Hi, we want a corded window cleaning robot for the web shop. Our customers live in flats with panes that they can't safely reach from outside. They put it on the glass, press a button, and it climbs and wipes the pane by itself, with washable cloths that they change without tools. No tank or spray: they wet the glass by hand, so it has to hold on and climb on damp glass. I'd like a square metre done in about four minutes, right up to the frame, and it mustn't walk off a pane that has no frame.

It runs from our standard 24 V, 80 W adapter, which has a 5.5 x 2.1 mm barrel plug. If the mains fails, the robot must stay on the glass for 20 minutes and call the owner with light and sound. A 4 mm safety rope goes in the box. It needs somewhere to tie on, and it has to catch the robot if it ever falls. Keep the robot within 320 x 160 x 135 mm and 1.2 kg, so it ships at the small parcel rate and people can hold it out of a window with one hand.

We expect to sell 50,000 a year at about 150 dollars, so it can't cost us more than 45 built and tested. Every one goes by courier, and the packed box will be dropped from about a metre now and then. One that arrives rattling, or lets go of the glass on its first day, comes straight back to us and takes the profit of several others with it. How it's made and who makes it is up to you.

**Design reasoning**

**Holding 12 N on wet glass**

At the mass limit the robot pulls down with 1.2 x 9.8 = 12 N. I reckon with a friction of 0.5 for damp cloth on glass, and less where there is soap. I want at least twice the weight in grip, so the pads must be pressed on with about 50 N. Magnets through the pane would need a second half outside, which is just where these customers can't reach. That leaves suction.

For walking I weigh two layouts. Two tracks beside a flat cloth steer simply and clean well into corners. But within 160 mm of width, two 25 mm tracks leave only 110 mm of cloth, and the tracks must grip without wiping. Two round turning pads let the same cloth do both. One pad grips while its drive swings the body round it. The other slides, turns and wipes, and then they swap. I take the pads. At 145 mm over the pile, with axes 145 mm apart, they make a footprint of 290 x 145. They stand about 7 mm out beyond the shell, so cloth meets the frame first.

A step swings the body by 20 degrees and lifts one pad by 2 x 145 x sin 10° = 50 mm, so the middle climbs 25 mm. If the wiping pad turns 240 degrees meanwhile at 29 rpm, a step takes 1.4 s. The cloths' flat faces span 274 mm, so the wiped strip grows by 4,900 mm² a second, or a square metre in about three and a half minutes before turns and overlaps.

**One fan, and why there is a turret**

The cloth is pressed on the glass only by a ring between radii 56 and about 63, so suction acts on a disc of about 60 mm radius. At 2.4 kPa that is 27 N a pad and 54 N in all. At a friction of 0.5 the robot grips with 27 N against 12.

A 64 mm impeller at 19,000 rpm has a tip speed of 64 m/s. Half of density times speed squared gives 2.4 kPa. A fan for each pad would keep one pad holding when the other crosses an open edge, but it doubles the dearest motor. I use one fan in the middle, with a pressure sensor that feels the edge.

The cost aim also picks the motor: a brushed 545 can, 36 mm across and 50 long. A flat brushless motor would fit under the deck, but it needs a dearer driver. Standing over the impeller, the can ends 110 mm above the glass, so a round turret covers it and the robot is 120 mm high. A sleeve in the turret leads the exhaust up along the can, which cools it. The air then turns and leaves through slots in the turret's underside.

The motor is wound for 18 V, so it still works from a 14.8 V battery. Suction falls with the square of speed, to 1.6 kPa and 18 N a pad. Power falls with the cube, to 27 or 28 W. Four small lithium-ion cells of 600 mAh hold 8.9 Wh, which is 19 to 20 minutes.

**Turning a pad**

Swinging a level body round one pad takes 12 N x 72.5 mm = 0.87 N m at the mass limit. A 370 motor gives 10 mN m at 7,000 rpm. I need about 29 rpm, so the ratio is 240: a single-start worm on 48 teeth, then 17 on 85. At 45 % efficiency that gives 1.08 N m, less about 0.03 for the wheel's seal. The worm's lead angle of 4.8 degrees locks at rest if tooth friction exceeds 0.08, so no brake is drawn. My 45 % implies hardly more, so locking must be proved under the fan's vibration, or the lead made finer. Spur gears at 5 : 1 a stage would take four stages, as three give only 125. The motor can't stand up: can and shaft take 49 mm, and there are 44 between floor and deck. So it lies across the body, which suits a worm.

The motor bridges limit the pad to 2 N m. That puts 59 N on the spur teeth, about 41 MPa at the root of the 17-tooth acetal pinion, whose life under such peaks is to be tested. It also puts 28 N of thrust on the worm, which a small ball bearing at its tip takes both ways. The big gear is glass-filled nylon. The stainless shaft runs in two sealed 8 x 16 x 5 ball bearings, because the air is damp. One glass-filled bracket holds motor, worm bearing and upper shaft bearing, so motor and worm stay in line.

Friction is the tighter limit. One pad can twist against the glass with only 27 x 0.5 x 0.06 = 0.8 N m. So the wiping pad turns against the swing, and its drag helps to push the body round.

**Air past the gears, cloth off by hand**

Wet, dusty air must not reach the grease. Each gear train gets a closed case in the chassis, and the air rises through a port beside it into a closed middle chamber. One loop of foam seals that chamber to the gear cover. A rubber lip seals each turning wheel.

The wheel is a dished ABS disc with six 14 mm air holes. The cloth is drawn by an elastic over a polypropylene ring, which snaps on the wheel at any angle. Twelve pointed ribs find gaps between 48 roofed dogs.

At 50,000 a year moulds pay for themselves, so nearly all the structure is moulded: ABS for chassis, cover, shell and turret, about 2 mm thick and drafted. The fan housing is glass-filled nylon, since in a dropped box its 156 g motor pulls with some 150 N at 100 g of shock. The battery lies on foam tape between ribs for the same reason. The shell's sprue feeds the place where the socket's hole is then drilled, so no gate mark shows. Worms and shafts are turned; foam seals are die-cut.

The rope passes a 5 mm hole in a notch at either end and is tied round a solid bridge of the chassis. I allow for a jerk of 630 N, which I estimate at 30 MPa in the ABS.

**Wiring, assembly and repair**

No wire crosses a turning joint. The main board lies over one pad and the battery over the other; two small boards hang under the deck for lamps and button. The fan has a plug series of its own, so it can't be swapped with a pad motor. A 6 mm piece of silicone tube joins the pressure sensor to the chamber.

Everything goes into the chassis from above: gear pins, shafts, brackets with motors, compound gears, cover, fan unit, board, battery. The shell is built aside, with wire loops that let it lift 85 mm while it is plugged in. Then come six screws from below, seals, wheels and cloths. For repair, the cloth comes off first. Each wheel then slides off after one screw and frees the shell screws behind its edge, where the seal's lip has to bend aside a little.

**Check against the brief**

- Size: met without edge feelers, 290 x 145 x 120 mm over the unloaded pile. The feelers may stand out by 15 mm at each end and 7 at each side.
- Mass: to be weighed with the changes below. It is about 1.05 kg by my sum, but the battery grows from 78 g to at least 78 x 17 / 8.9 = 149 g, which makes 1.12 kg, and feelers and rope bars come on top. A one-handed hold on the 85 mm turret has to be tried.
- Holding on damp glass: to be tested on mains, missed on the battery. At the mass limit it needs a friction of 0.22 on mains and 0.33 on the battery, rising to 0.5 as the cells run down to 12 V, which is all I reckon with. The battery needs six cells in series, which keep full suction until they are empty: 6 x 3 = 18 V.
- Climbing on damp glass: to be tested, and missed at the mass limit. I estimate that it needs a friction of 0.45 at 1.05 kg. The larger battery alone brings it to 1.12 kg, and at 1.2 kg that becomes 0.45 x 1.2 / 1.05 = 0.51, more than I reckon with. On soapier glass the robot holds but slips as it climbs, and cord and rope add their pull. So suction must rise, by a larger impeller whose room and power have to be worked out. The sums for adapter and battery below still take the present fan's 50 W.
- A square metre in four minutes: to be tested.
- Up to the frame: missed. The cloth's flat face ends 8 mm inside its rim, which leaves a strip that wide along the sides, and 38 mm on the diagonal in corners. Round pads can't fill corners; may these edges stay unwiped?
- Frameless panes: missed. Both pads share one suction, so an open edge weakens both. Sprung feelers ahead of each cloth must stop the pads before suction is lost; their fit at a frame has to be worked out.
- Adapter: the plug fits. Fan 50 W, pads 20 W and charging 10 W would use all 80 W and leave nothing for the boards, so the controller charges only while the pads stand, at 50 + 10 = 60 W, and starts or resumes a run only with a full battery. Both pads at their own current limits would take the sum to 91 W without charging, so the controller also holds the two bridges together under 1.1 A: 50 + 1.1 x 24 = 76 W. To be tested.
- 20 minutes without mains: just missed by my sum, at 19 to 20 with new cells. Aged cells will fall further short unless the fan is slowed. At 50 W they must hold 50 / 3 = 17 Wh even when aged; room and mass have to be worked out. Six full cells reach 6 x 4.2 = 25.2 V, over the adapter's 24, so the charger must step up, and the fan must be pulsed to 18 V on the battery too.
- Alarm: light missed. The battery also feeds lamps and sounder, but the lamps shine away from the glass, so an owner indoors can't see them on a robot outside. A lamp must face the glass from the chassis' underside. Whether the sounder is heard over the fan and through the pane is to be tested.
- Rope: missed. 4 mm fits, but the fall is still to be tested, and ABS yields near 40 MPa, too close to my 30, so a steel bar seated in the chassis must replace the bridge. Its ABS seats take the same jerk, and their strength has to be worked out.
- Cloth change without tools: met in layout; the pull, about 30 N by estimate, is to be tested, as is the cloth after repeated washing.
- Dropped parcel: to be tested. The turret stands 51 mm over the deck, so the packing, not designed yet, must bear on the deck and leave the turret free. The button has 0.4 mm of play and each compound gear 0.6, so they can rattle; soft springs must take that up.
- Cost: not costed. Brushed motors, a single fan, moulded gears and no encoders or brakes serve it, but parts, assembly and testing must be summed against the 45 dollars before release.

The larger battery with its charger, the larger impeller, the lamp toward the glass, the feelers, the rope bars and the springs against rattling aren't in the model that follows. They hold up its release, since without them a robot could fall on someone or arrive rattling.

design.py (build123d, millimetres) builds the pieces and their assembly, and ends with product, the parts list, where each made piece names the folder of its shop programs. Its other words: bodies: what moves as one, the first standing still; joins: how the copies of a body hold; joints: a tree, each at 0 in the pose drawn; holds_by: the pair that keeps a setting, or hand, or load; stops: copies that meet at the end of a range; couples: gears, screws, belts and cables; cables: drawn only; order: each copy with the way it comes from, and how far; show: about six seconds of the product at work; in_place: wound, tied or threaded where it sits; yearly: how many are made in a year; spec: the ratings, loads, sizes and flows of such a product; drives: what moves each axis. Part 1 of 3:

FILE: design.py
"""Twin-pad window cleaning robot. X runs toward the button end, Z away from the glass; the origin lies on the glass under the turret."""
import functools
import math
import random

from build123d import *


# ---- Mouldings and screws
WALL, INNER_WALL, RIB = 2.0, 1.8, 1.2
DRAFT = 0.6
CORNER_R, ROOT_R, RIB_ROOT_R = 1.1, 0.9, 0.5  # inside corners: from wall to wall, from wall to floor, and at the root of ribs and posts
BIG, BIG_LENGTH, BIG_PILOT, BIG_CLEAR, BIG_BOSS = 2.9, 9.5, 2.3, 3.2, 6.0  # ST2.9 tapping screws
SMALL, SMALL_LENGTH, SMALL_PILOT, SMALL_CLEAR, SMALL_BOSS = 2.2, 6.0, 1.75, 2.4, 4.6  # ST2.2 board screws

# ---- Axes and levels
PAD_X = 72.5
Z_BASE, Z_SEAM, Z_SHOULDER, Z_DECK, Z_TOP = 21.0, 33.0, 59.0, 69.0, 120.0
Z_FLOOR, Z_CEILING = Z_BASE + WALL, Z_DECK - WALL

# ---- Shell
LOBE_X, LOBE_R, WAIST = 73.0, 65.0, 60.0  # outline at the seam
LEAN = 1.5  # the wall leans in by this from seam to shoulder
DECK_X, DECK_R, DECK_WAIST = 54.5, 56.5, 55.8
EDGE_R = 1.5
LAP_HEIGHT, LAP_SKIN, LAP_PLAY = 2.0, 1.05, 0.15
COLLAR_FOOT_R, COLLAR_R, Z_COLLAR, COLLAR_BLEND = 46.5, 43.4, 78.5, 10.5
Z_DISH = 73.0
NOTCH_X, NOTCH_W, Z_NOTCH = 133.0, 12.0, 39.0
ROPE_X, ROPE_D = 131.0, 5.0
EYE_D, EYE_SOCKET, BRIDGE_W = 8.6, 1.8, 12.0  # the rope is tied round a solid bridge in the chassis, whose eye the shell hooks over; a fall jerks it with 630 N, about 30 MPa
Z_ROPE_WAY = Z_BASE + 3.5  # roof of the channel that leads the rope out over the turning pad
WINDOW_X, WINDOW_L, WINDOW_W, WINDOW_TIP, WINDOW_T, WINDOW_LEDGE = -88.0, 52.0, 19.0, 3.5, 1.5, 2.0
SOCKET_X, SOCKET_D, SOCKET_THREAD, SOCKET_SUNK = 76.0, 13.0, 11.0, 1.6  # DC-022 socket for a 5.5 x 2.1 barrel plug, M11 x 1
BUTTON_X, BUTTON_D, BUTTON_PROUD, BUTTON_STROKE = 98.0, 13.0, 0.2, 0.25
BUTTON_RING_D, BUTTON_RING_W, BUTTON_RING_DEPTH = 9.5, 0.8, 0.3
BUTTON_FLOAT = 0.4  # the button rests on its switch with this much over its flange, so no tolerance holds it pressed
SOUND_X, SOUND_PITCH, SOUND_D = -116.0, 4.0, 1.4
Z_PAD_UNDER = Z_CEILING - 1.0  # the deck is thicker under window and socket
Z_PILLAR = 48.0
SHELL_SCREWS = [(x, y * side) for x, y in ((119, 27), (0, 50), (-119, 27)) for side in (1, -1)]
WALL_RIBS = (-30, -15, 15, 30)

# ---- Turret
NECK_R, DRUM_UNDER_R, DRUM_LOW_R, DRUM_R = 29.0, 35.0, 41.8, 42.7
Z_DRUM_UNDER, Z_DRUM_LOW, Z_DRUM = 83.0, 89.5, 109.0
CONE_R, CONE_TOP_R, DISC_D, DISC_T = 41.3, 18.6, 35.0, 0.5
CAP_TOP_T, CAP_HOLE_D = 1.6, 5.0  # the cap's sprue is drilled out under the disc, and it hangs by that hole for plating
SNAP, SNAP_RAMP = 0.5, 40  # depth of the snap beads, and the slope on which they hold and the drum's strips off its core
CAP_CATCHES, CAP_CATCH_ARC, CAP_RELIEF = 4, 10, 0.3  # the drum's rim bows out over the cap's catches, and in between them, so the cap goes on by hand
DUCT_R, Z_DUCT = 22.7, 108.0  # a sleeve in the drum leads all the exhaust up along the fan motor
TURRET_SCREW_R = 24.4
GATE_RIB_R, GATE_RIB_W, GATE_RIB_ANGLE = 25.5, 2.4, 105  # a rib in the drum's neck takes the gate, over the shell's open well
VENTS, VENT_R, VENT_W, VENT_ARC = 12, 32.0, 3.6, 17  # exhaust slots under the drum

# ---- Chassis: a suction chamber in the middle, and a closed gear case over each pad
BAND_LEAN, BAND_R = 6.0, 6.0  # degrees of the black band, radius of its lower edge
BAND_WALL, CHAMBER_R, CHAMBER_X = 2.3, 36.3, 52.0
PORT_R, SEAL_COLLAR_H = 47.0, 1.8  # the air rises beside each gear case, inside the collar of the wheel's seal
Z_HUB = 16.4
Z_COVER, GASKET_T, GASKET_GAP, GASKET_W = 42.5, 2.0, 1.35, 3.2  # the foam is squeezed by a third
GASKET_OUT, GASKET_CORNER = WALL + 0.3, 0.8  # the gasket's outer edge, from the inside of the chamber's wall
Z_COVER_TOP = Z_COVER + INNER_WALL
COVER_R, EAR_R, FAR_EAR_R = 39.0, 42.0, 52.0
Z_PLENUM = 47.4  # top of the cover under the fan


def polar(radius, degrees, x=0.0, y=0.0):
    return (x + radius * math.cos(math.radians(degrees)), y + radius * math.sin(math.radians(degrees)))


# Each cover screw of one half: where it stands, which way it faces from the wall, and how far it is from the pad's axis or the centre line; the second keeps off the battery
HALF_EARS = [(polar(EAR_R, -35, PAD_X), -35, EAR_R), (polar(FAR_EAR_R, 70, PAD_X), 70, FAR_EAR_R),
             ((31, EAR_R), 90, EAR_R), ((69, -EAR_R), -90, EAR_R), ((31, -EAR_R), -90, EAR_R)]
EARS = HALF_EARS + [((-x, -y), facing + 180, reach) for (x, y), facing, reach in HALF_EARS]
COVER_SCREWS = [place for place, _, _ in EARS]

# ---- Pad drives, 240 : 1
# Each gear case gets 2 g of PTFE-filled synthetic grease: in the trough under the worm, on the gear pin and on the spur teeth.
SPUR_MODULE, GEAR_TEETH, PINION_TEETH = 0.8, 85, 17
WORM_MODULE, WORM_WHEEL_TEETH, WORM_PITCH_D = 0.6, 48, 7.2  # one start; its lead angle of 4.8 degrees locks at rest
PRESSURE_ANGLE, WORM_PLAY = 20, 0.1  # the worm stands this much off its centre distance, for the mouldings' scatter
MESH_ANGLE = 187.5  # where the compound gear stands, seen from the pad's axis
IDLER_X, IDLER_Y = polar(SPUR_MODULE * (GEAR_TEETH + PINION_TEETH) / 2, MESH_ANGLE, PAD_X)
WORM_WHEEL_R = WORM_MODULE * WORM_WHEEL_TEETH / 2
WORM_X, Z_WORM = IDLER_X + WORM_WHEEL_R + WORM_PITCH_D / 2 + WORM_PLAY, Z_COVER
WORM_LEAD, WORM_D, WORM_ROOT_D = math.pi * WORM_MODULE, WORM_PITCH_D + 2 * WORM_MODULE, WORM_PITCH_D - 2.5 * WORM_MODULE
WORM_LENGTH, WORM_HUB_D, WORM_HUB, WORM_GROOVE, WORM_CHAMFER = 15.0, 5.4, 5.0, 0.42, 0.5  # its length is that to the thread's end
WORM_BORE, WORM_REAMED, WORM_DRILL, WORM_DRILLED = 2.0, 11.5, 1.8, 12.5
WORM_MESH = (WORM_LENGTH + WORM_HUB) / 2  # along the worm, the middle of its thread
TIP_BORE, TIP_D, TIP_W, TIP_RING_D = 3.0, 7.0, 3.0, 4.3  # 683 bearing on the worm's tip; it takes the thrust both ways, 28 N at most
TIP_JOURNAL_D, TIP_CHAMFER, WORM_NECK_D, WORM_NECK = TIP_BORE + 0.006, 0.2, 4.2, 3.2  # m5
CLIP_GROOVE_D, CLIP_GROOVE, CLIP_D, CLIP_T = 1.9, 0.55, 4.5, 0.5  # DIN 6799 E-clip
TIP_FROM = WORM_LENGTH + WORM_NECK  # along the worm
CLIP_FROM, WORM_END = TIP_FROM + TIP_W, TIP_FROM + TIP_W + 1.5
Y_TIP = IDLER_Y - WORM_MESH + TIP_FROM + TIP_W / 2  # middle of that bearing
Z_GEAR, GEAR_FACE, GEAR_HUB, GEAR_SPOKES = 23.7, 6.0, 7.3, 8
GEAR_NOSE_D, Z_GEAR_NOSE = 12.4, Z_FLOOR + 0.1  # the lower bearing's inner ring traps the gear by this nose
PINION_FACE, WORM_WHEEL_FACE = 6.8, 4.6
LEAD_ANGLE, WORM_WHEEL_THINNED = math.degrees(math.atan(WORM_MODULE / WORM_PITCH_D)), 0.04
PIN_D, PIN_LENGTH, Z_PIN = 4.0, 28.0, 18.1  # the pin is captive between blind seats in chassis and cover
Z_IDLER_TOP, IDLER_BORE, IDLER_FLOAT = 40.9, PIN_D + 0.1, 0.5
Z_PINION, THRUST_D = Z_GEAR + 0.1, PIN_D + 2.8  # the pinion runs on a narrow land of the chassis; its gate lies outside that, 0.8 over the floor
MOTOR_D, MOTOR_LENGTH, MOTOR_SHAFT_D, MOTOR_SHAFT, MOTOR_Y = 24.4, 31.0, 2.0, 18.0, -22.7  # 370 can motor
MOTOR_BOSS_D, MOTOR_BOSS, MOTOR_HOLES, MOTOR_LUGS, MOTOR_KNURL, MOTOR_KNURL_D = 6.4, 1.7, 17.0, 7.0, 10.0, 2.04
MOTOR_ROOM_R, WORM_ROOM_R = MOTOR_D / 2 + 0.6, 5.9  # chassis and cover keep clear of the can, and of the worm's bearing pocket
BEARING_BORE, BEARING_D, BEARING_W, BEARING_RING_D = 8.0, 16.0, 5.0, 10.6  # 688-2RS
BEARING_SEAT, BEARING_LIP_D = BEARING_D - 0.1, BEARING_D - 2  # still tight at the mould's upper limit
Z_LOW_BEARING, Z_HIGH_BEARING = Z_FLOOR - BEARING_W, 35.5
Z_SHAFT, SHAFT_COLLAR_D, SHAFT_FLATS, SHAFT_SQUARE, SQUARE_LENGTH = 7.8, 10.0, 8.4, 6.0, 9.9
SHAFT_LENGTH, SHAFT_CHAMFER = Z_HIGH_BEARING + BEARING_W - Z_SHAFT, 0.4
JOURNAL_D = BEARING_BORE + 0.008  # m5
SHAFT_THREAD, SHAFT_THREAD_DEPTH, SHAFT_DRILLED = 3.0, 8.0, 10.0

# ---- Drive brackets and gear cases
Z_BRACKET, BRACKET_RIB, Z_BRACKET_RIBS = Z_GEAR + GEAR_FACE + 1, 1.6, 39.3
MOTOR_WALL, Z_MOTOR_WALL, POCKET_W, POCKET_CHEEK, Z_POCKET = 2.4, 46.2, 10.8, 1.5, 44.5
POSTS = [polar(13, MESH_ANGLE + turn, IDLER_X, IDLER_Y) for turn in (-100, 100)] + [(PAD_X + 39.5, 0)]  # pilot, plain post, far pilot
Z_POST, FOOT_D, Z_FOOT = Z_BRACKET + 1.2, 8.6, Z_BRACKET + 3.4
BRACKET_SCREWS = POSTS + [(-x, -y) for x, y in POSTS]
BAY_AT, BAY_R, POST_BAY_R = (IDLER_X + 1.5, IDLER_Y), 17.7, 5.6  # bays of the gear case, round the compound gear and the far post
MOTOR_BAY_X = WORM_X - MOTOR_ROOM_R - 0.45

# ---- Wheels and cloths
CLOTH_T, CLOTH_R, CLOTH_H, CLOTH_FOOT_R, CLOTH_HEM_R = 3.0, 71.8, 19.0, 7.5, 10.5
PILE, TUFTS = 0.7, 120  # the pile is a relief of tufts round the rim
ELASTIC_D, Z_ELASTIC = 2.5, 15.5
RING_R, Z_RING, RING_LIP_R, Z_RING_LIP = 55.5, 19.9, CLOTH_R - CLOTH_T - PILE, 10.0
WHEEL_R, Z_WHEEL, WHEEL_TAPER, WHEEL_RIBS = 53.5, 17.0, 3, 12
WHEEL_HUB_D, Z_WHEEL_HUB, WEB_R, Z_WEB, WHEEL_LAND_R = 13.0, 17.5, 45.0, 13.8, 49.5
WHEEL_PLAY = 0.1  # the wheel slips on the shaft's square by hand, and its screw clamps it on the shaft's end
AIR_HOLE_D, AIR_HOLE_R = 14.0, 24.0
LAND_R, RING_RELIEF = 56.0, 0.8  # the ring presses the cloth only outside this radius, so the suction acts on all within
Z_RING_FLOOR = CLOTH_T + 1.5
Z_RING_SEAT, RING_LEDGE_R, RING_PLAY = Z_RING_FLOOR + RING_RELIEF, 48.6, 0.25  # suction presses the wheel's rim tight on the ring's ledge
DOGS, DOG_T, DOG_GAP, DOG_FLANK, DOG_ROOF = 48, 2.2, 1.7, 2.7, 3.0  # their roofs lead the wheel's ribs into the gaps at any angle
CATCHES, CATCH_ARC, CATCH_DEPTH, CATCH_RAMP, CATCH_SLIT = 3, 9, 0.6, 40, 2.4  # on slit arms; the three let go at about 30 N
STUDS, STUD_R, STUD_H = 36, 60.0, 0.8  # they turn the cloth
SEAL_R, SEAL_LIP_R, SEAL_LIP_T, SEAL_PRESS = PORT_R + RIB, 52.1, 0.8, 0.4  # the lip is bent back by the wheel, with about 3 N

# ---- Fan
FAN_D, FAN_LENGTH, FAN_SHAFT_D, FAN_SHAFT, FAN_BOSS_D, FAN_BOSS, FAN_HOLES = 35.8, 50.0, 3.175, 12.5, 13.0, 4.0, 25.0  # 545 can motor
FAN_LUGS, FAN_WIRE, FAN_KNURL, FAN_KNURL_D = 14.0, 1.6, 6.0, 3.26
Z_FAN_PLATE, Z_FAN_MOTOR = 57.2, 60.2
FAN_VENT_R, FAN_VENT_W, FAN_VENT_ARC = 12.0, 3.5, 60  # in the motor's face and in its plate
IMPELLER_R, EYE_R, BLADES, BLADE_T = 32.0, 13.0, 9, 1.3
Z_SHROUD, SHROUD_T, Z_BACKPLATE, BLADE_SUNK = 48.3, 1.5, 55.0, 0.4
HOUSING_R, HOUSING_NECK_R, Z_HOUSING_ROOF, Z_HOUSING = 38.0, 30.8, 60.0, 69.0
FAN_SCREW_R, Z_FAN_LUG, FAN_VANES, FAN_LEAD_ANGLE = 42.5, 53.0, 6, 25
FAN_SCREWS = [polar(FAN_SCREW_R, 45 + 90 * k) for k in range(4)]
TURRET_SCREWS = [polar(TURRET_SCREW_R, 60 + 90 * k) for k in range(4)]

# ---- Electrics
Z_MAIN, MAIN_T = 49.3, 1.6
MAIN_OUTLINE = [(45, 12), (45, 22), (35, 22), (35, 48), (88, 48), (122, 14), (122, -14), (88, -48), (67, -48), (67, -14), (59, -14), (59, 12)]
MAIN_SCREWS = [(58, 35), (88, 27), (83, -31), (106, 0)]
SENSOR_AT, SENSOR_SIZE, SENSOR_H, NOZZLE_D, NOZZLE = (40.5, 29.5), 7.0, 3.5, 3.0, 6.0
SLEEVE_D, SLEEVE_BORE, SLEEVE_LENGTH = 5.0, 2.8, 6.0
Z_SMALL_BOARD, SMALL_BOARD_T = 61.1, 1.2
LAMP_BOARD, LAMP_SCREW_Y = (18.0, 94.0), 43.5  # the screws stand clear of the battery
LAMP_WIRES = [(6.5, 21.0 + 2 * k) for k in range(9)]  # holes for the ribbon, on the indicator board; no solder joint lies over the battery
SPEAKER_WIRES = [(-6.5, 21.0), (-6.5, 23.5)]
KEY_BOARD, KEY_SCREW_Y = (14.0, 34.0), 12.5
KEY_WIRES = [(-5.0, -10.0), (5.0, -10.0)]
SWITCH_SIZE, SWITCH_H, SWITCH_KEY_D, SWITCH_KEY = 5.2, 1.0, 2.0, 0.5
SPEAKER_D, SPEAKER_H, Z_SPEAKER, SPEAKER_TILT = 12.0, 4.0, 64.2, 21  # it lies along the shell's slope, clear of the battery
SPEAKER_PLACE = Pos(SOUND_X, 0, Z_SPEAKER) * Rot(0, -SPEAKER_TILT, 0)
BATTERY, BATTERY_AT = (55.0, 57.5, 14.8), (-85.3, -13.0)  # four 14500 cells side by side, the protection board across their ends
CRADLE_T, CRADLE_H, CRADLE_PLAY = 1.5, 9.0, 0.4
TAPE, TAPE_CORNER, TAPE_T = 14.0, 1.0, 1.0
# JST series: pitch, length over the outer pins, depth, height of the socket, mated height, pins off the middle
JST = {"XH": (2.5, 4.9, 5.75, 7.0, 9.8, 0.5), "XA": (2.5, 5.0, 6.4, 7.6, 9.9, 0), "PH": (2.0, 3.9, 4.5, 6.0, 8.0, 0.55)}
# Each socket on the main board: series, ways, middle of its row of pins, turn. The fan has a latching series of its own, so it can't be swapped with a pad motor
SOCKETS = {"supply": ("XH", 4, (69.0, 43.5), 0), "battery": ("XH", 3, (53.0, 43.5), 0), "fan": ("XA", 2, (49.2, 19.0), -90),
           "motor A": ("XH", 2, (82.5, -43.5), 180), "motor B": ("XH", 2, (82.5, 43.5), 0),
           "indicator": ("PH", 9, (71.0, -30.0), -90), "button": ("PH", 2, (98.0, -25.0), 0)}

UP = (Align.CENTER, Align.CENTER, Align.MIN)
BOTH_ENDS = (Rot(0, 0, 0), Rot(0, 0, 180))
UPWARD = Rot(180, 0, 0)  # for what goes in from below


# ---- Sketches and features that several pieces use

def level(z):
    return Plane.XY.offset(z)


def section(*corners, plane=Plane.XZ):
    """A closed sketch from corners (r, z); a third number is the radius that rounds a corner."""
    with BuildSketch(plane) as sketch:
        Polygon(*[corner[:2] for corner in corners], align=None)
        for r, z, radius in (corner for corner in corners if len(corner) == 3):
            fillet(sketch.vertices().sort_by_distance((r, z, 0))[0], radius)
    return sketch.sketch


def waisted(centre, radius, waist, z):
    """Two round lobes joined by hollow arcs that are tangent to them."""
    hollow = (centre**2 + waist**2 - radius**2) / (2 * (radius - waist))
    x, y = centre * hollow / (hollow + radius), (hollow + waist) * radius / (hollow + radius)
    with BuildSketch(level(z)) as sketch:
        with BuildLine():
            for s in (1, -1):
                ThreePointArc((s * x, -s * y), (s * (centre + radius), 0), (s * x, s * y))
                ThreePointArc((s * x, s * y), (0, s * waist), (-s * x, s * y))
        make_face()
    return sketch.sketch


def seam(inset, z):
    return waisted(LOBE_X, LOBE_R - inset, WAIST - inset, z)


def lens(inset, z):
    """The window's outline: two arcs with rounded tips, about the origin."""
    tip, half, centre = WINDOW_TIP - inset, WINDOW_W / 2 - inset, WINDOW_L / 2 - WINDOW_TIP
    radius = (centre**2 + half**2 - tip**2) / (2 * (half - tip))
    x, y = tip * (radius - half) / (radius - tip), centre * radius / (radius - tip)
    with BuildSketch(level(z)) as sketch:
        with BuildLine():
            for s in (1, -1):
                ThreePointArc((s * x, -s * y), (s * half, 0), (s * x, s * y))
                ThreePointArc((s * x, s * y), (0, s * (centre + tip)), (-s * x, s * y))
        make_face()
    return sketch.sketch


def gear_outline(module, teeth, thinned, z):
    """Involute teeth, the first on +X."""
    pitch, angle = module * teeth / 2, math.radians(PRESSURE_ANGLE)
    base, tip, root = pitch * math.cos(angle), pitch + module, pitch - 1.25 * module

    def flank(radius, tooth, side):
        roll = math.acos(min(base / radius, 1))
        half = (math.pi * module / 2 - thinned) / (2 * pitch) + math.tan(angle) - angle - math.tan(roll) + roll
        return polar(radius, 360 * tooth / teeth + side * math.degrees(half))

    edges = []
    for k in range(teeth):
        for side in (-1, 1):
            edges.append(Edge.make_three_point_arc(*(flank(r, k, side) for r in (max(base, root), pitch, tip))))
            if base > root:
                edges.append(Edge.make_line(flank(root, k, side), flank(base, k, side)))
        edges += [Edge.make_line(flank(tip, k, -1), flank(tip, k, 1)), Edge.make_line(flank(root, k, 1), flank(root, k + 1, -1))]
    with BuildSketch(level(z)) as sketch:
        make_face(edges)
    return sketch.sketch


def drafted(places, d, z_root, z_tip, mode=Mode.ADD):
    """Round bosses, or cored holes: d across at the root, narrowing toward the tip."""
    height = abs(z_tip - z_root)
    radii = (d / 2, d / 2 - height * math.tan(math.radians(DRAFT)))
    with Locations(*[(x, y, min(z_root, z_tip)) for x, y in places]):
        Cone(*(radii if z_tip > z_root else radii[::-1]), height, align=UP, mode=mode)


def bore(places, d, z0, z1):
    with Locations(*[(x, y, z0) for x, y in places]):
        Cylinder(d / 2, z1 - z0, align=UP, mode=Mode.SUBTRACT)


def lead_in(places, d, z, way, size=0.4):
    """A chamfer at the mouth z of holes that run up (way 1) or down (way -1)."""
    with Locations(*[(x, y, z + way * size / 2) for x, y in places]):
        Cone(*(d / 2 + size, d / 2 - 0.05)[::way], size, mode=Mode.SUBTRACT)


def pilot(places, z_mouth, z_floor):
    """Cored holes for the tapping screws of the case."""
    drafted(places, BIG_PILOT + 0.1, z_mouth, z_floor, Mode.SUBTRACT)
    lead_in(places, BIG_PILOT + 0.1, z_mouth, 1 if z_floor > z_mouth else -1)


def inside_corners(builder, z=None):
    """The edges at which faces of a piece meet in a hollow corner, curved ones first: all, or those that lie level at that height."""
    sides, corners = {}, []
    for face in builder.faces():
        for edge in face.edges():
            if z is None or all(abs(edge.position_at(share).Z - z) < 0.01 for share in (0, 0.3, 0.6)):
                sides.setdefault(edge, []).append((face.normal_at(edge.position_at(0.5)), edge.tangent_at(0.5)))
    for edge, ((normal, way), *others) in sides.items():
        if any(normal.cross(other).dot(way) < -0.2 for other, _ in others):
            corners.append(edge)
    return sorted(corners, key=lambda edge: (edge.geom_type == GeomType.LINE, -edge.length))


def upright_corners(builder):
    return [edge for edge in inside_corners(builder) if edge.bounding_box().size.Z > 1]


def both_ends(x, y):
    return [(x, y), (-x, -y)]


# ---- Shell and turret

@functools.cache
def shell_body(inset):
    """The solid shell with its collar, less a skin of that thickness."""
    with BuildPart() as body:
        loft([seam(inset, Z_SEAM), seam(inset + LEAN, Z_SHOULDER - 0.7 * inset),
              waisted(DECK_X + 0.75 * inset, DECK_R - inset, DECK_WAIST - inset, Z_DECK - inset)], ruled=True)
        fillet([edge for edge in body.edges() if edge.bounding_box().min.Z > Z_SHOULDER - WALL and edge.bounding_box().size.Z < 0.1], CORNER_R if inset else EDGE_R)
        deck, rim, dish = Z_DECK - inset, Z_COLLAR - 1.5 * inset, Z_DISH + 0.5 - 1.25 * inset
        revolve(section((0, deck), (COLLAR_FOOT_R - 0.7 * inset, deck), (COLLAR_R - 0.55 * inset, rim, 0.5 if inset else 0.9),
                        (COLLAR_R - 2.2, rim, 0.5 if inset else 0.9), (DRUM_UNDER_R + 2 + 0.5 * inset, dish, 5), (0, dish)), Axis.Z)
        fillet([edge for edge in body.edges().filter_by(GeomType.CIRCLE) if abs(edge.radius - COLLAR_FOOT_R + 0.7 * inset) < 0.01], COLLAR_BLEND + inset)
    return body.part


def notches(grown, floor):
    """The rope notch at each end, with a wall and a floor of those thicknesses round it."""
    with BuildPart() as notch:
        with BuildSketch(level(Z_NOTCH - floor)):
            with Locations(*both_ends(NOTCH_X + NOTCH_W / 2, 0)):
                SlotCenterToCenter(NOTCH_W, NOTCH_W - 0.5 + 2 * grown)
        extrude(amount=Z_DECK - Z_NOTCH + floor, taper=-DRAFT)
    return notch.part


@functools.cache
def make_shell():
    lamp_posts = [(WINDOW_X, side * LAMP_SCREW_Y) for side in (1, -1)]
    key_posts = [(BUTTON_X, side * KEY_SCREW_Y) for side in (1, -1)]
    z_posts = Z_SMALL_BOARD + SMALL_BOARD_T
    with BuildPart() as stiffeners:  # screw bosses, ribs at the waist, and the walls of the rope notches
        with BuildSketch(level(Z_DECK)):
            with Locations(*[(x, side * WAIST) for x in WALL_RIBS for side in (1, -1)]):
                SlotOverall(19, RIB + 0.4, rotation=90)
            with Locations(*[(0, side * (WAIST - 2)) for side in (1, -1)]):
                Rectangle(RIB + 0.4, 13)
        extrude(amount=Z_PILLAR + 2 - Z_DECK, taper=DRAFT)
        fillet(stiffeners.edges().group_by(Axis.Z)[0], 0.4)
        drafted(SHELL_SCREWS, BIG_BOSS + 0.3, Z_DECK + 1, Z_PILLAR)
        add(notches(WALL, WALL + EYE_SOCKET))
        add(shell_body(WALL / 2), mode=Mode.INTERSECT)
    with BuildPart() as fittings:  # all else that hangs from the inside of the skin
        drafted(lamp_posts + key_posts, SMALL_BOSS, Z_DECK, z_posts)
        drafted([(SOUND_X, 0)], SPEAKER_D + 3.6, Z_DECK, Z_SPEAKER - 5)
        with Locations(SPEAKER_PLACE * UPWARD):  # the sounder's seat flares, so that it draws
            Cone(SPEAKER_D / 2 + 0.1, SPEAKER_D / 2 + 0.65, 1.2, align=UP, mode=Mode.SUBTRACT)
            with Locations((0, 0, 1.2)):
                Cylinder(SPEAKER_D, 8, align=UP, mode=Mode.SUBTRACT)
        drafted([(SOCKET_X, 0)], SOCKET_D + 5, Z_DECK, Z_PAD_UNDER)
        drafted([(BUTTON_X, 0)], BUTTON_D + 4, Z_DECK, Z_PAD_UNDER)
        extrude(Pos(WINDOW_X, 0) * lens(-WALL, Z_PAD_UNDER), WALL)
        bore(lamp_posts + key_posts, SMALL_PILOT, z_posts, Z_DECK - 1.3)
        drafted([(SOUND_X, 0)], SPEAKER_D - 2, Z_SPEAKER - 3, Z_DECK, Mode.SUBTRACT)
        add(shell_body(WALL / 2), mode=Mode.INTERSECT)
    with BuildPart() as shell:
        add(shell_body(0))
        add(shell_body(WALL), mode=Mode.SUBTRACT)
        extrude(seam(LAP_SKIN, Z_SEAM), LAP_HEIGHT + 0.2, taper=3, mode=Mode.SUBTRACT)  # lap for the chassis
        add(stiffeners.part)
        fillet([edge for edge in inside_corners(shell) if edge.center().Z > Z_NOTCH], RIB_ROOT_R)
        add(fittings.part)
        pilot([(x, y) for x, y in SHELL_SCREWS if x], Z_PILLAR, Z_SHOULDER + 1.5)
        pilot([(x, y) for x, y in SHELL_SCREWS if not x], Z_PILLAR, Z_CEILING)
        drafted(both_ends(ROPE_X, 0), EYE_D + 0.2, Z_NOTCH - WALL - EYE_SOCKET, Z_NOTCH - WALL, Mode.SUBTRACT)
        add(notches(0, 0), mode=Mode.SUBTRACT)
        bore(both_ends(ROPE_X, 0), ROPE_D, Z_SEAM, Z_NOTCH)
        # Seat of the turret: a shallow pilot, the well for the fan motor, and four lugs
        bore([(0, 0)], 2 * NECK_R + 0.1, Z_DISH, Z_COLLAR)
        with BuildSketch(level(Z_DECK)):
            Circle(NECK_R - INNER_WALL)
            with PolarLocations(NECK_R - 1, len(TURRET_SCREWS), 60):
                SlotCenterToCenter(2 * (NECK_R - 1 - TURRET_SCREW_R), BIG_BOSS + 1, mode=Mode.SUBTRACT)
            with Locations(*TURRET_SCREWS):
                Circle(BIG_CLEAR / 2)
        extrude(amount=Z_COLLAR - Z_DECK, mode=Mode.SUBTRACT)
        # Window rebate, socket, button and sound holes
        extrude(Pos(WINDOW_X, 0) * lens(-0.15, Z_DECK - WINDOW_T), WALL, mode=Mode.SUBTRACT)
        extrude(Pos(WINDOW_X, 0) * lens(WINDOW_LEDGE, Z_PAD_UNDER), WALL, mode=Mode.SUBTRACT)
        bore([(SOCKET_X, 0)], SOCKET_D + 0.2, Z_DECK - SOCKET_SUNK, Z_DECK)
        bore([(SOCKET_X, 0)], SOCKET_THREAD + 0.2, Z_PAD_UNDER, Z_DECK)
        bore([(BUTTON_X, 0)], BUTTON_D + 0.25, Z_PAD_UNDER, Z_DECK)
        lead_in([(BUTTON_X, 0)], BUTTON_D + 0.25, Z_PAD_UNDER, 1, 0.3)
        bore([(SOUND_X, 0)] + [polar(SOUND_PITCH, 30 + 60 * k, SOUND_X) for k in range(6)], SOUND_D, Z_SPEAKER - 3, Z_DECK)
    return shell.part


Z_CAP_SEAT, Z_DRUM_BEAD = Z_DRUM - 1.2, Z_DRUM - 3.6
SNAP_RISE = SNAP / math.tan(math.radians(SNAP_RAMP))
Z_CAP_BEAD = Z_DRUM_BEAD + 0.1 - SNAP_RISE  # its crest
CAP_SKIRT_R = CONE_R - 1.2


def make_drum():
    bead_r, neck, z_ledge = CAP_SKIRT_R + 0.1, NECK_R - INNER_WALL, Z_DRUM_UNDER + INNER_WALL
    with BuildPart() as drum:
        revolve(section((NECK_R - 0.1, Z_DISH), (NECK_R + 0.05, Z_DRUM_UNDER), (DRUM_UNDER_R, Z_DRUM_UNDER, 2), (DRUM_LOW_R, Z_DRUM_LOW, 1.5),
                        (DRUM_R, Z_DRUM, 0.7), (CONE_R + 0.15, Z_DRUM), (CONE_R + 0.1, Z_CAP_SEAT), (bead_r + 0.4, Z_CAP_SEAT),
                        (bead_r + 0.1, Z_CAP_SEAT - 1), (bead_r, Z_DRUM_BEAD), (bead_r + SNAP, Z_DRUM_BEAD - SNAP_RISE),  # bead for the cone cap
                        (DRUM_LOW_R - INNER_WALL, Z_DRUM_LOW + 0.8, 1), (DRUM_UNDER_R - 0.7, z_ledge, 0.8),
                        (DUCT_R + 1.6, z_ledge, 0.8), (DUCT_R + 1.35, Z_DUCT), (DUCT_R + 0.25, Z_DUCT), (DUCT_R, Z_DRUM_UNDER),  # cooling sleeve
                        (neck - 0.15, Z_DRUM_UNDER), (neck, Z_DISH)), Axis.Z)
        with BuildSketch(level(Z_DRUM_UNDER)):
            with PolarLocations(TURRET_SCREW_R, len(TURRET_SCREWS), 60):
                Circle(BIG_BOSS / 2)
                Rectangle(NECK_R - 1 - TURRET_SCREW_R, BIG_BOSS - 1.6, align=(Align.MIN, Align.CENTER))
            with PolarLocations(GATE_RIB_R, 1, GATE_RIB_ANGLE):
                Circle(GATE_RIB_W / 2)
                Rectangle(NECK_R - 1 - GATE_RIB_R, GATE_RIB_W, align=(Align.MIN, Align.CENTER))
        extrude(amount=Z_DISH - Z_DRUM_UNDER, taper=DRAFT)
        pilot(TURRET_SCREWS, Z_DISH, Z_DRUM_UNDER - 0.5)
        with BuildSketch(level(Z_DRUM_UNDER)):
            with PolarLocations(0, VENTS):
                SlotArc(Edge.make_circle(VENT_R, start_angle=-VENT_ARC / 2, end_angle=VENT_ARC / 2), VENT_W)
        extrude(amount=INNER_WALL, mode=Mode.SUBTRACT)
    return drum.part


def make_cone_cap():
    z_recess, z_skirt, skirt = Z_TOP - DISC_T, Z_CAP_BEAD - 2, CAP_SKIRT_R - CAP_RELIEF
    with BuildPart() as catch:  # a short snap bead with its lead-in
        revolve(section((CAP_SKIRT_R - SNAP, Z_CAP_BEAD + 2 * SNAP_RISE), (CAP_SKIRT_R + SNAP, Z_CAP_BEAD), (CAP_SKIRT_R + SNAP - 0.01, Z_CAP_BEAD - 0.5),
                        (CAP_SKIRT_R - 0.2, z_skirt), (skirt - 0.6, z_skirt)), Axis.Z, CAP_CATCH_ARC)
    with BuildPart() as cap:
        revolve(section((0, z_recess), (DISC_D / 2 + 0.1, z_recess), (DISC_D / 2 + 0.1, Z_TOP), (CONE_TOP_R, Z_TOP, 1), (CONE_R, Z_DRUM),
                        (CONE_R - CAP_RELIEF, Z_CAP_SEAT), (skirt, Z_CAP_SEAT), (skirt, Z_CAP_BEAD), (skirt - 0.2, z_skirt),
                        (skirt - 1.2, z_skirt), (skirt - 1.4, Z_DRUM - 0.55, 1), (CONE_TOP_R, z_recess - CAP_TOP_T, 2), (0, z_recess - CAP_TOP_T)), Axis.Z)
        with PolarLocations(0, CAP_CATCHES, -CAP_CATCH_ARC / 2):
            add(catch.part)
        bore([(0, 0)], CAP_HOLE_D, z_recess - CAP_TOP_T, z_recess)
    return cap.part


def make_centre_disc():
    with BuildPart() as disc:
        Cylinder(DISC_D / 2, DISC_T, align=UP)
    return disc.part


def make_window():
    with BuildPart() as window:
        extrude(lens(0, 0), WINDOW_T, taper=2)
    return window.part


Z_SWITCH = Z_SMALL_BOARD + SMALL_BOARD_T
Z_FLANGE, FLANGE_T = Z_PAD_UNDER - BUTTON_FLOAT, 1.1


def make_button():
    radius, top, z_stem = BUTTON_D / 2, Z_DECK + BUTTON_PROUD, Z_SWITCH + SWITCH_H + SWITCH_KEY
    with BuildPart() as button:
        revolve(section((0, z_stem), (1.1, z_stem), (1.2, top - 1.5, 0.5), (radius - 1.4, top - 1.5, 0.5), (radius - 1.3, Z_FLANGE - FLANGE_T),
                        (radius + 1.2, Z_FLANGE - FLANGE_T), (radius + 1.2, Z_FLANGE), (radius, Z_FLANGE), (radius - 0.04, top, 0.4), (0, top)), Axis.Z)
        ring, half = BUTTON_RING_D / 2, BUTTON_RING_W / 2
        revolve(section((ring - half, top), (ring + half, top), (ring + half - 0.15, top - BUTTON_RING_DEPTH), (ring - half + 0.15, top - BUTTON_RING_DEPTH)),
                Axis.Z, mode=Mode.SUBTRACT)
    return button.part


# ---- Chassis, gear cover and seals

@functools.cache
def tray_body(inset):
    """The solid tray up to the seam, less a skin of that thickness; its floor is one wall at most."""
    with BuildPart() as body:
        z = Z_BASE + min(inset, WALL)
        extrude(seam(inset + (Z_SEAM - z) * math.tan(math.radians(BAND_LEAN)), z), Z_SEAM - z, taper=-BAND_LEAN)
        fillet(body.edges().group_by(Axis.Z)[0], BAND_R - inset)
    return body.part


def motor_axis(end):
    """Where a drive motor's axis crosses the robot's centre plane; Y runs along it toward the worm."""
    return end * Pos(WORM_X, 0, Z_WORM)


def rope_ways(grown):
    """The channel from each rope eye out through the band, with a wall of that thickness round it."""
    with BuildPart() as way:
        with BuildSketch(level(Z_BASE)):
            with Locations(*both_ends(ROPE_X + 5, 0)):
                Rectangle(10, ROPE_D + 2 * grown)
        extrude(amount=Z_ROPE_WAY - Z_BASE + grown, taper=3)
    return way.part


def gear_cases(grown, z):
    """Plan of the inside of both gear cases, with a wall of that thickness round it."""
    with BuildSketch() as case:
        for at, radius in (((PAD_X, 0), CHAMBER_R), (BAY_AT, BAY_R), (POSTS[-1], POST_BAY_R)):
            with Locations(at):
                Circle(radius + grown)
        with Locations((MOTOR_BAY_X - grown, IDLER_Y)):
            Rectangle(MOTOR_D - 1 + 2 * grown, CHAMBER_R + IDLER_Y + grown, align=(Align.MIN, Align.MAX))
    with BuildSketch(level(z)) as cases:
        with Locations(*BOTH_ENDS):
            add(case.sketch)
    return cases.sketch


def suction_chamber(grown, z):
    """Plan of the room between the gear cases, which leads from both air ports to the fan, with a wall of that thickness round it."""
    with BuildSketch(level(z)) as chamber:
        with Locations(*[end * Pos(CHAMBER_X + grown, 0) for end in BOTH_ENDS]):
            Rectangle(CHAMBER_X + MOTOR_BAY_X - WALL + 2 * grown, CHAMBER_R + grown, align=(Align.MAX, Align.MIN))
        for at, radius in (((PAD_X, 0), CHAMBER_R), (BAY_AT, BAY_R)):
            with Locations(*[end * Pos(*at) for end in BOTH_ENDS]):
                Circle(radius + WALL - grown, mode=Mode.SUBTRACT)
    return chamber.sketch


def raised(plan, height, angle):
    """A plan on the chassis' underside, drawn up that high, its sides leaning in by that angle."""
    with BuildPart() as block:
        extrude(plan, height, dir=(0, 0, 1))
        draft(block.faces().filter_by(Plane.XY, reverse=True), level(Z_BASE), angle)
    return block.part


def rounded(plan):
    """A plan with every corner rounded."""
    for amount in (-CORNER_R, 2 * CORNER_R, -CORNER_R):
        plan = offset(plan, amount, mode=Mode.PRIVATE)
    return plan


@functools.cache
def make_chassis():
    z_wall, z_eye, pads, pins = Z_COVER - 0.1, Z_NOTCH - WALL, both_ends(PAD_X, 0), both_ends(IDLER_X, IDLER_Y)
    with BuildPart() as fittings:  # all that stands on the floor
        for plan in (gear_cases, suction_chamber):
            add([raised(face, z_wall - Z_BASE, DRAFT) for face in plan(WALL, Z_BASE).faces()])
        with BuildSketch(level(Z_BASE)):  # webs from the walls to the cover's bosses
            for (x, y), facing, reach in EARS:
                with Locations(Location((x, y, 0), facing)):
                    Rectangle(reach - CHAMBER_R - 0.5, WALL if reach > EAR_R else BIG_BOSS - 1.4, align=(Align.MAX, Align.CENTER))
        extrude(amount=z_wall - Z_BASE, taper=DRAFT)
        drafted(COVER_SCREWS, BIG_BOSS + 0.2, Z_BASE, z_wall)
        drafted(both_ends(ROPE_X, 0), EYE_D, Z_BASE, z_eye)
        with BuildSketch(level(Z_BASE)):  # the solid bridge outside each rope eye, and a web from the eye to the gear case
            with Locations(*[end * Pos(ROPE_X + ROPE_D / 2 - 0.1, 0) for end in BOTH_ENDS]):
                Rectangle(ROPE_D + 2, BRIDGE_W, align=(Align.MIN, Align.CENTER))
                Rectangle(ROPE_X + ROPE_D / 2 - POSTS[-1][0] - POST_BAY_R - 1, WALL, align=(Align.MAX, Align.CENTER))
        extrude(amount=Z_SEAM + LAP_HEIGHT - Z_BASE, taper=DRAFT)
        fillet(upright_corners(fittings), CORNER_R)
        for plan in (gear_cases, suction_chamber):
            add([raised(face, z_wall - Z_BASE, -DRAFT) for face in rounded(plan(0, Z_BASE)).faces()], mode=Mode.SUBTRACT)
        drafted(COVER_SCREWS, BIG_BOSS - 0.6, z_wall, Z_COVER)
        extrude(suction_chamber(GASKET_OUT + 0.3, Z_COVER - GASKET_GAP), GASKET_GAP, mode=Mode.SUBTRACT)  # room for the gasket
        with Locations(*[motor_axis(end) * Pos(0, MOTOR_Y) * Rot(90, 0, 0) for end in BOTH_ENDS]):  # each can passes out through its case's wall
            Cylinder(MOTOR_ROOM_R, MOTOR_LENGTH, align=UP, mode=Mode.SUBTRACT)
        drafted(SHELL_SCREWS, 10, Z_BASE, Z_PILLAR)
        with BuildPart(mode=Mode.INTERSECT):
            add(tray_body(WALL / 2))
            extrude(seam(BAND_WALL - 0.1, Z_SEAM), Z_PILLAR - Z_SEAM, taper=DRAFT)
    with BuildPart() as chassis:
        add(tray_body(0))
        extrude(seam(LAP_SKIN + LAP_PLAY, Z_SEAM), LAP_HEIGHT, taper=3)  # tongue for the shell
        add(tray_body(BAND_WALL), mode=Mode.SUBTRACT)
        extrude(seam(BAND_WALL, Z_SEAM), LAP_HEIGHT, taper=-DRAFT, mode=Mode.SUBTRACT)
        add(fittings.part)
        bridge_sides = [edge for edge in upright_corners(chassis) if abs(edge.center().X) > ROPE_X and edge.center().Z < Z_SEAM + LAP_HEIGHT]
        fillet(inside_corners(chassis, Z_FLOOR) + bridge_sides, ROOT_R)
        drafted(BRACKET_SCREWS, BIG_BOSS + 0.2, Z_BASE, Z_POST)
        fillet(inside_corners(chassis, Z_FLOOR), RIB_ROOT_R)
        add(rope_ways(WALL) & tray_body(WALL / 2))
        # Over each pad: a bearing hub on ribs, the collar for the wheel's seal, and the air port
        drafted(pads, BEARING_D + 4.2, Z_BASE, Z_HUB)
        fillet(inside_corners(chassis, Z_BASE), ROOT_R)
        with BuildSketch(level(Z_BASE)):
            with Locations(*[end * Pos(PAD_X, 0) for end in BOTH_ENDS]):
                Circle(SEAL_R)
                Circle(PORT_R, mode=Mode.SUBTRACT)
                with PolarLocations(CHAMBER_R / 2, 6, 30):
                    Rectangle(CHAMBER_R - BEARING_D / 2, RIB + 0.4)
        extrude(amount=-SEAL_COLLAR_H)
        with BuildSketch(level(Z_BASE)):
            with Locations(*[end * Pos(PAD_X, 0) for end in BOTH_ENDS]):
                Polygon((0, 0), (-PAD_X, 0), (-PAD_X / 2, PORT_R), (0, PORT_R), align=None)
            with BuildSketch(mode=Mode.INTERSECT):
                with Locations(*pads):
                    Circle(PORT_R - 0.1)
            add(rounded(suction_chamber(-0.1, 0)), mode=Mode.INTERSECT)
        extrude(amount=WALL + ROOT_R, mode=Mode.SUBTRACT)
        bore(pads, BEARING_SEAT, Z_LOW_BEARING, Z_FLOOR)  # for a 688 bearing
        lead_in(pads, BEARING_SEAT, Z_FLOOR, -1)
        bore(pads, BEARING_LIP_D, Z_HUB, Z_LOW_BEARING)
        drafted(pins, PIN_D + 4, Z_BASE, Z_PIN - 1.3)
        drafted(pins, THRUST_D, Z_FLOOR, Z_PINION - 0.1)
        bore(pins, PIN_D - 0.06, Z_PIN, Z_PINION)  # the gear pin is 0.06 tight
        lead_in(pins, PIN_D - 0.06, Z_PINION - 0.1, -1, 0.3)
        pilot(BRACKET_SCREWS, Z_POST, Z_FLOOR + 0.5)
        pilot(COVER_SCREWS, Z_COVER, Z_COVER - BIG_LENGTH)
        drafted(COVER_SCREWS, BIG_CLEAR, Z_BASE, Z_COVER - BIG_LENGTH - WALL, Mode.SUBTRACT)  # cored out from below
        drafted(SHELL_SCREWS, 6.8, Z_BASE, Z_PILLAR - WALL, Mode.SUBTRACT)
        bore(SHELL_SCREWS, BIG_CLEAR, Z_PILLAR - WALL, Z_PILLAR)
        drafted(both_ends(ROPE_X, 0), ROPE_D + 0.35, Z_BASE, z_eye, Mode.SUBTRACT)
        add(rope_ways(0), mode=Mode.SUBTRACT)
    return chassis.part


def motor_hump(inset):
    """Half a drum over the front of a drive motor and over its worm, about Y, less a skin of that thickness."""
    can, worm, y_rear = MOTOR_ROOM_R + INNER_WALL - inset, WORM_ROOM_R + INNER_WALL - inset, inset - COVER_R
    y_front, y_tip, slope = MOTOR_Y + MOTOR_WALL + 2.1 + INNER_WALL - inset, Y_TIP + TIP_W / 2 + POCKET_CHEEK + 0.9 + INNER_WALL - inset, 0.06
    bulge, hollow = ROOT_R + INNER_WALL - inset, ROOT_R + inset
    with BuildPart() as hump:
        revolve(section((0, y_rear - slope * can), (can, y_rear), (can, y_front, bulge), (worm, y_front + slope * (can - worm), hollow),
                        (worm, y_tip, bulge), (0, y_tip + slope * worm), plane=Plane.XY), Axis.Y, -180)
    return hump.part


def plenum(inset):
    """The raised middle of the cover, over the worm wheels and under the fan, less a skin of that thickness."""
    with BuildPart() as middle:
        with BuildSketch(level(Z_COVER)):
            Circle(HOUSING_R + 0.1 - inset * 1.9)
            with Locations(*both_ends(*BAY_AT)):
                Circle(BAY_R - 0.4 + INNER_WALL - inset)
        extrude(amount=Z_PLENUM - Z_COVER - inset, taper=DRAFT)
    return middle.part


Z_SLEEVE, Z_INLET = Z_COVER_TOP - SLEEVE_LENGTH + 1, Z_PLENUM - INNER_WALL - 1
INLET_D = 2 * (EYE_R + SHROUD_T + 0.5)

@functools.cache
def make_gear_cover():
    pins, bays, z_roof = both_ends(IDLER_X, IDLER_Y), both_ends(*BAY_AT), Z_PLENUM - INNER_WALL
    length, width = (size + 2 * CRADLE_PLAY for size in BATTERY[:2])
    with BuildPart() as cover:
        with BuildSketch(level(Z_COVER)):
            SlotCenterToCenter(2 * PAD_X, 2 * COVER_R)
            with Locations(*both_ends(*POSTS[-1])):
                Circle(POST_BAY_R + WALL)
            for (x, y), facing, reach in EARS:
                with Locations(Location((x, y, 0), facing) * Pos((CHAMBER_R - reach) / 2, 0)):
                    SlotCenterToCenter(reach - CHAMBER_R, BIG_BOSS + 1.6)
            with Locations(BATTERY_AT):  # the battery's tray
                RectangleRounded(length + 2 * (CRADLE_T + ROOT_R), width + 2 * (CRADLE_T + ROOT_R), 12)
            with Locations(*SHELL_SCREWS):
                Circle(5.6, mode=Mode.SUBTRACT)
        extrude(amount=INNER_WALL)
        with BuildSketch(level(Z_COVER_TOP)):  # a rib on each side of the battery
            with Locations(BATTERY_AT):
                with GridLocations(0, width + CRADLE_T, 1, 2):
                    Rectangle(length - 24, CRADLE_T)
                with Locations((-(length + CRADLE_T) / 2, 6), ((length + CRADLE_T) / 2, -9)):
                    Rectangle(CRADLE_T, 18)
        extrude(amount=CRADLE_H, taper=DRAFT)
        add(plenum(0))
        for end in BOTH_ENDS:
            add(motor_axis(end) * motor_hump(0))
        add(plenum(INNER_WALL), mode=Mode.SUBTRACT)
        drafted(bays, 2 * (BAY_R + WALL + 0.4), z_roof, Z_COVER)  # a rib round each worm wheel comes down on the gasket
        drafted(bays, 2 * (BAY_R - 0.4), Z_COVER, z_roof, Mode.SUBTRACT)
        for end in BOTH_ENDS:
            add(motor_axis(end) * motor_hump(INNER_WALL), mode=Mode.SUBTRACT)
            with Locations(motor_axis(end) * Pos(0, -COVER_R) * Rot(90, 0, 0)):
                Cylinder(MOTOR_ROOM_R, 8, mode=Mode.SUBTRACT)  # the can passes out
            with Locations(motor_axis(end) * Pos(0, Y_TIP, TIP_D / 2 + 0.1)):  # keeps the worm's bearing in its pocket
                Box(TIP_D - 3, INNER_WALL, WORM_ROOM_R - TIP_D / 2 + 0.3, align=UP)
        drafted(pins, PIN_D + 3.6, z_roof, Z_IDLER_TOP + IDLER_FLOAT)
        fillet(inside_corners(cover, Z_COVER_TOP), RIB_ROOT_R)
        fillet([edge for edge in inside_corners(cover, z_roof) if edge.length > BAY_R], RIB_ROOT_R)
        # Fan: inlet, pilot for the housing, screw bosses
        revolve(section((HOUSING_R - 3.2, Z_PLENUM), (HOUSING_R - INNER_WALL - 0.15, Z_PLENUM), (HOUSING_R - INNER_WALL - 0.3, Z_PLENUM + 1.2), (HOUSING_R - 3.1, Z_PLENUM + 1.2)), Axis.Z)
        bore([(0, 0)], INLET_D, Z_INLET, Z_PLENUM)
        drafted(FAN_SCREWS, BIG_BOSS, Z_COVER_TOP, Z_FAN_LUG)
        # The gear pins slip into their seats, and nothing else locates the cover
        bore(pins, PIN_D + 0.1, Z_IDLER_TOP + IDLER_FLOAT, Z_PIN + PIN_LENGTH + 0.3)
        lead_in(pins, PIN_D + 0.1, Z_IDLER_TOP + IDLER_FLOAT, 1)
        # Posts of the main board, and the well for its pressure sensor
        drafted(MAIN_SCREWS, SMALL_BOSS + 0.4, Z_COVER_TOP, Z_MAIN)
        fillet(inside_corners(cover, Z_COVER_TOP), RIB_ROOT_R)
        pilot(FAN_SCREWS, Z_FAN_LUG, Z_COVER_TOP)
        drafted(MAIN_SCREWS, SMALL_PILOT + 0.05, Z_MAIN, Z_COVER_TOP - 0.2, Mode.SUBTRACT)
        drafted([SENSOR_AT], SLEEVE_D + 3, Z_COVER, Z_SLEEVE - 1.4)
        drafted([SENSOR_AT], SLEEVE_D - 0.2, Z_COVER_TOP, Z_SLEEVE, Mode.SUBTRACT)
        lead_in([SENSOR_AT], SLEEVE_D - 0.2, Z_COVER_TOP, -1)
        bore([SENSOR_AT], 2, Z_SLEEVE - 1.4, Z_SLEEVE)
        bore(COVER_SCREWS, BIG_CLEAR, Z_COVER, Z_COVER_TOP)
    return cover.part


def make_chamber_gasket():  # one closed loop on the suction chamber's wall
    with BuildPart() as gasket:
        with BuildSketch() as loop:
            add(suction_chamber(GASKET_OUT, 0))
            add(suction_chamber(GASKET_OUT - GASKET_W, 0), mode=Mode.SUBTRACT)
            fillet(loop.vertices(), GASKET_CORNER)
        extrude(amount=GASKET_T)
    return gasket.part


def flat_ring(inner, outer, thickness):
    with BuildPart() as ring:
        with BuildSketch():
            Circle(outer)
            Circle(inner, mode=Mode.SUBTRACT)
        extrude(amount=thickness)
    return ring.part


def make_wheel_seal():  # its lip runs in silicone grease, and the room's air presses it on the wheel
    outer, z_root, z_tip, across = SEAL_R + 1.2, Z_BASE - 1.3, Z_WHEEL - SEAL_PRESS, SEAL_LIP_T / math.sqrt(2)
    with BuildPart() as seal:
        revolve(section((SEAL_R, Z_BASE), (SEAL_R, z_root + 0.1), (SEAL_LIP_R - across, z_tip), (SEAL_LIP_R, z_tip + across), (outer, z_root, 0.5), (outer, Z_BASE)), Axis.Z)
    return seal.part


COLLAR_SEAL = (HOUSING_NECK_R - 3, HOUSING_NECK_R + 1.2, 3.0)  # inner and outer radius, thickness; squeezed by a third


def make_collar_seal():
    return flat_ring(*COLLAR_SEAL)


def make_battery_tape():
    with BuildPart() as tape:
        with BuildSketch():
            RectangleRounded(TAPE, TAPE, TAPE_CORNER)
        extrude(amount=TAPE_T)
    return tape.part


# ---- Pad drives

def make_worm():
    flank = math.tan(math.radians(PRESSURE_ANGLE))
    root, over = WORM_ROOT_D / 2, WORM_D / 2 + 0.2
    low, high = WORM_GROOVE / 2, WORM_GROOVE / 2 + (over - root) * flank
    with BuildPart() as turn:
        sweep(section((root, -low), (over, -high), (over, high), (root, low)), Edge.make_helix(WORM_LEAD, WORM_LEAD, root), is_frenet=True)
    journal, neck, clip, drill = TIP_JOURNAL_D / 2, WORM_NECK_D / 2, CLIP_GROOVE_D / 2, WORM_DRILL / 2
    with BuildPart() as worm:
        revolve(section((WORM_BORE / 2 + 0.3, 0), (WORM_HUB_D / 2, 0), (WORM_HUB_D / 2, WORM_HUB), (WORM_D / 2, WORM_HUB), (WORM_D / 2, WORM_LENGTH - WORM_CHAMFER),
                        (WORM_D / 2 - WORM_CHAMFER, WORM_LENGTH), (neck, WORM_LENGTH), (neck, TIP_FROM), (journal, TIP_FROM),
                        (journal, CLIP_FROM), (clip, CLIP_FROM), (clip, CLIP_FROM + CLIP_GROOVE), (journal, CLIP_FROM + CLIP_GROOVE),
                        (journal, WORM_END - TIP_CHAMFER), (journal - TIP_CHAMFER, WORM_END), (0, WORM_END),
                        (0, WORM_DRILLED + drill * math.tan(math.radians(20))), (drill, WORM_DRILLED), (drill, WORM_REAMED),
                        (WORM_BORE / 2, WORM_REAMED), (WORM_BORE / 2, 0.3)), Axis.Z)
        for k in range(-4, 4):
            add(Pos(0, 0, WORM_MESH + k * WORM_LEAD) * turn.part, mode=Mode.SUBTRACT)
    return worm.part


def make_compound_gear():  # the worm wheel has a right-hand helix of the worm's lead angle
    z_pinion, z_wheel, z_top = Z_PINION, Z_WORM - WORM_WHEEL_FACE / 2, Z_WORM + WORM_WHEEL_FACE / 2
    z_cup, cup_r = z_pinion + PINION_FACE, SPUR_MODULE * (PINION_TEETH / 2 + 1) + 0.2
    rim_r, hub_r = WORM_WHEEL_R - 2.6, PIN_D / 2 + 1.6
    twist = math.degrees(WORM_WHEEL_FACE / 2 * math.tan(math.radians(LEAD_ANGLE)) / WORM_WHEEL_R)
    with BuildPart() as gear:
        extrude(gear_outline(SPUR_MODULE, PINION_TEETH, 0.07, z_pinion), PINION_FACE)
        revolve(section((0, z_cup), (cup_r, z_cup), (cup_r + 0.4, z_wheel), (0, z_wheel)), Axis.Z)
        loft([Rot(0, 0, turn) * gear_outline(WORM_MODULE, WORM_WHEEL_TEETH, WORM_WHEEL_THINNED, z) for turn, z in ((-twist, z_wheel), (twist, z_top))], ruled=True)
        revolve(section((0, Z_IDLER_TOP), (hub_r, Z_IDLER_TOP), (hub_r + 0.15, z_cup + 1.2, 0.5), (cup_r - 1.8, z_cup + 1.2, 0.5), (cup_r - 1.6, z_wheel + INNER_WALL, 0.5),
                        (rim_r, z_wheel + INNER_WALL, 0.5), (rim_r + 0.1, z_top), (0, z_top)), Axis.Z, mode=Mode.SUBTRACT)
        bore([(0, 0)], IDLER_BORE, z_pinion, z_top)
        lead_in([(0, 0)], IDLER_BORE, z_pinion, 1)
        lead_in([(0, 0)], IDLER_BORE, Z_IDLER_TOP, -1)
    return gear.part


def open_seat(d, y_from, y_to):
    """A half-round seat on the worm's axis, open upward."""
    with BuildPart() as seat:
        with BuildSketch(Plane.XZ.offset(-y_to)):
            with Locations((WORM_X, Z_WORM + 5)):
                SlotCenterToCenter(10, d, rotation=90)
        extrude(amount=y_to - y_from)
    return seat.part


Z_BRACKET_TOP, Z_POCKET_CORE = Z_HIGH_BEARING + BEARING_W + INNER_WALL, Z_WORM - TIP_D / 2 - 1.6
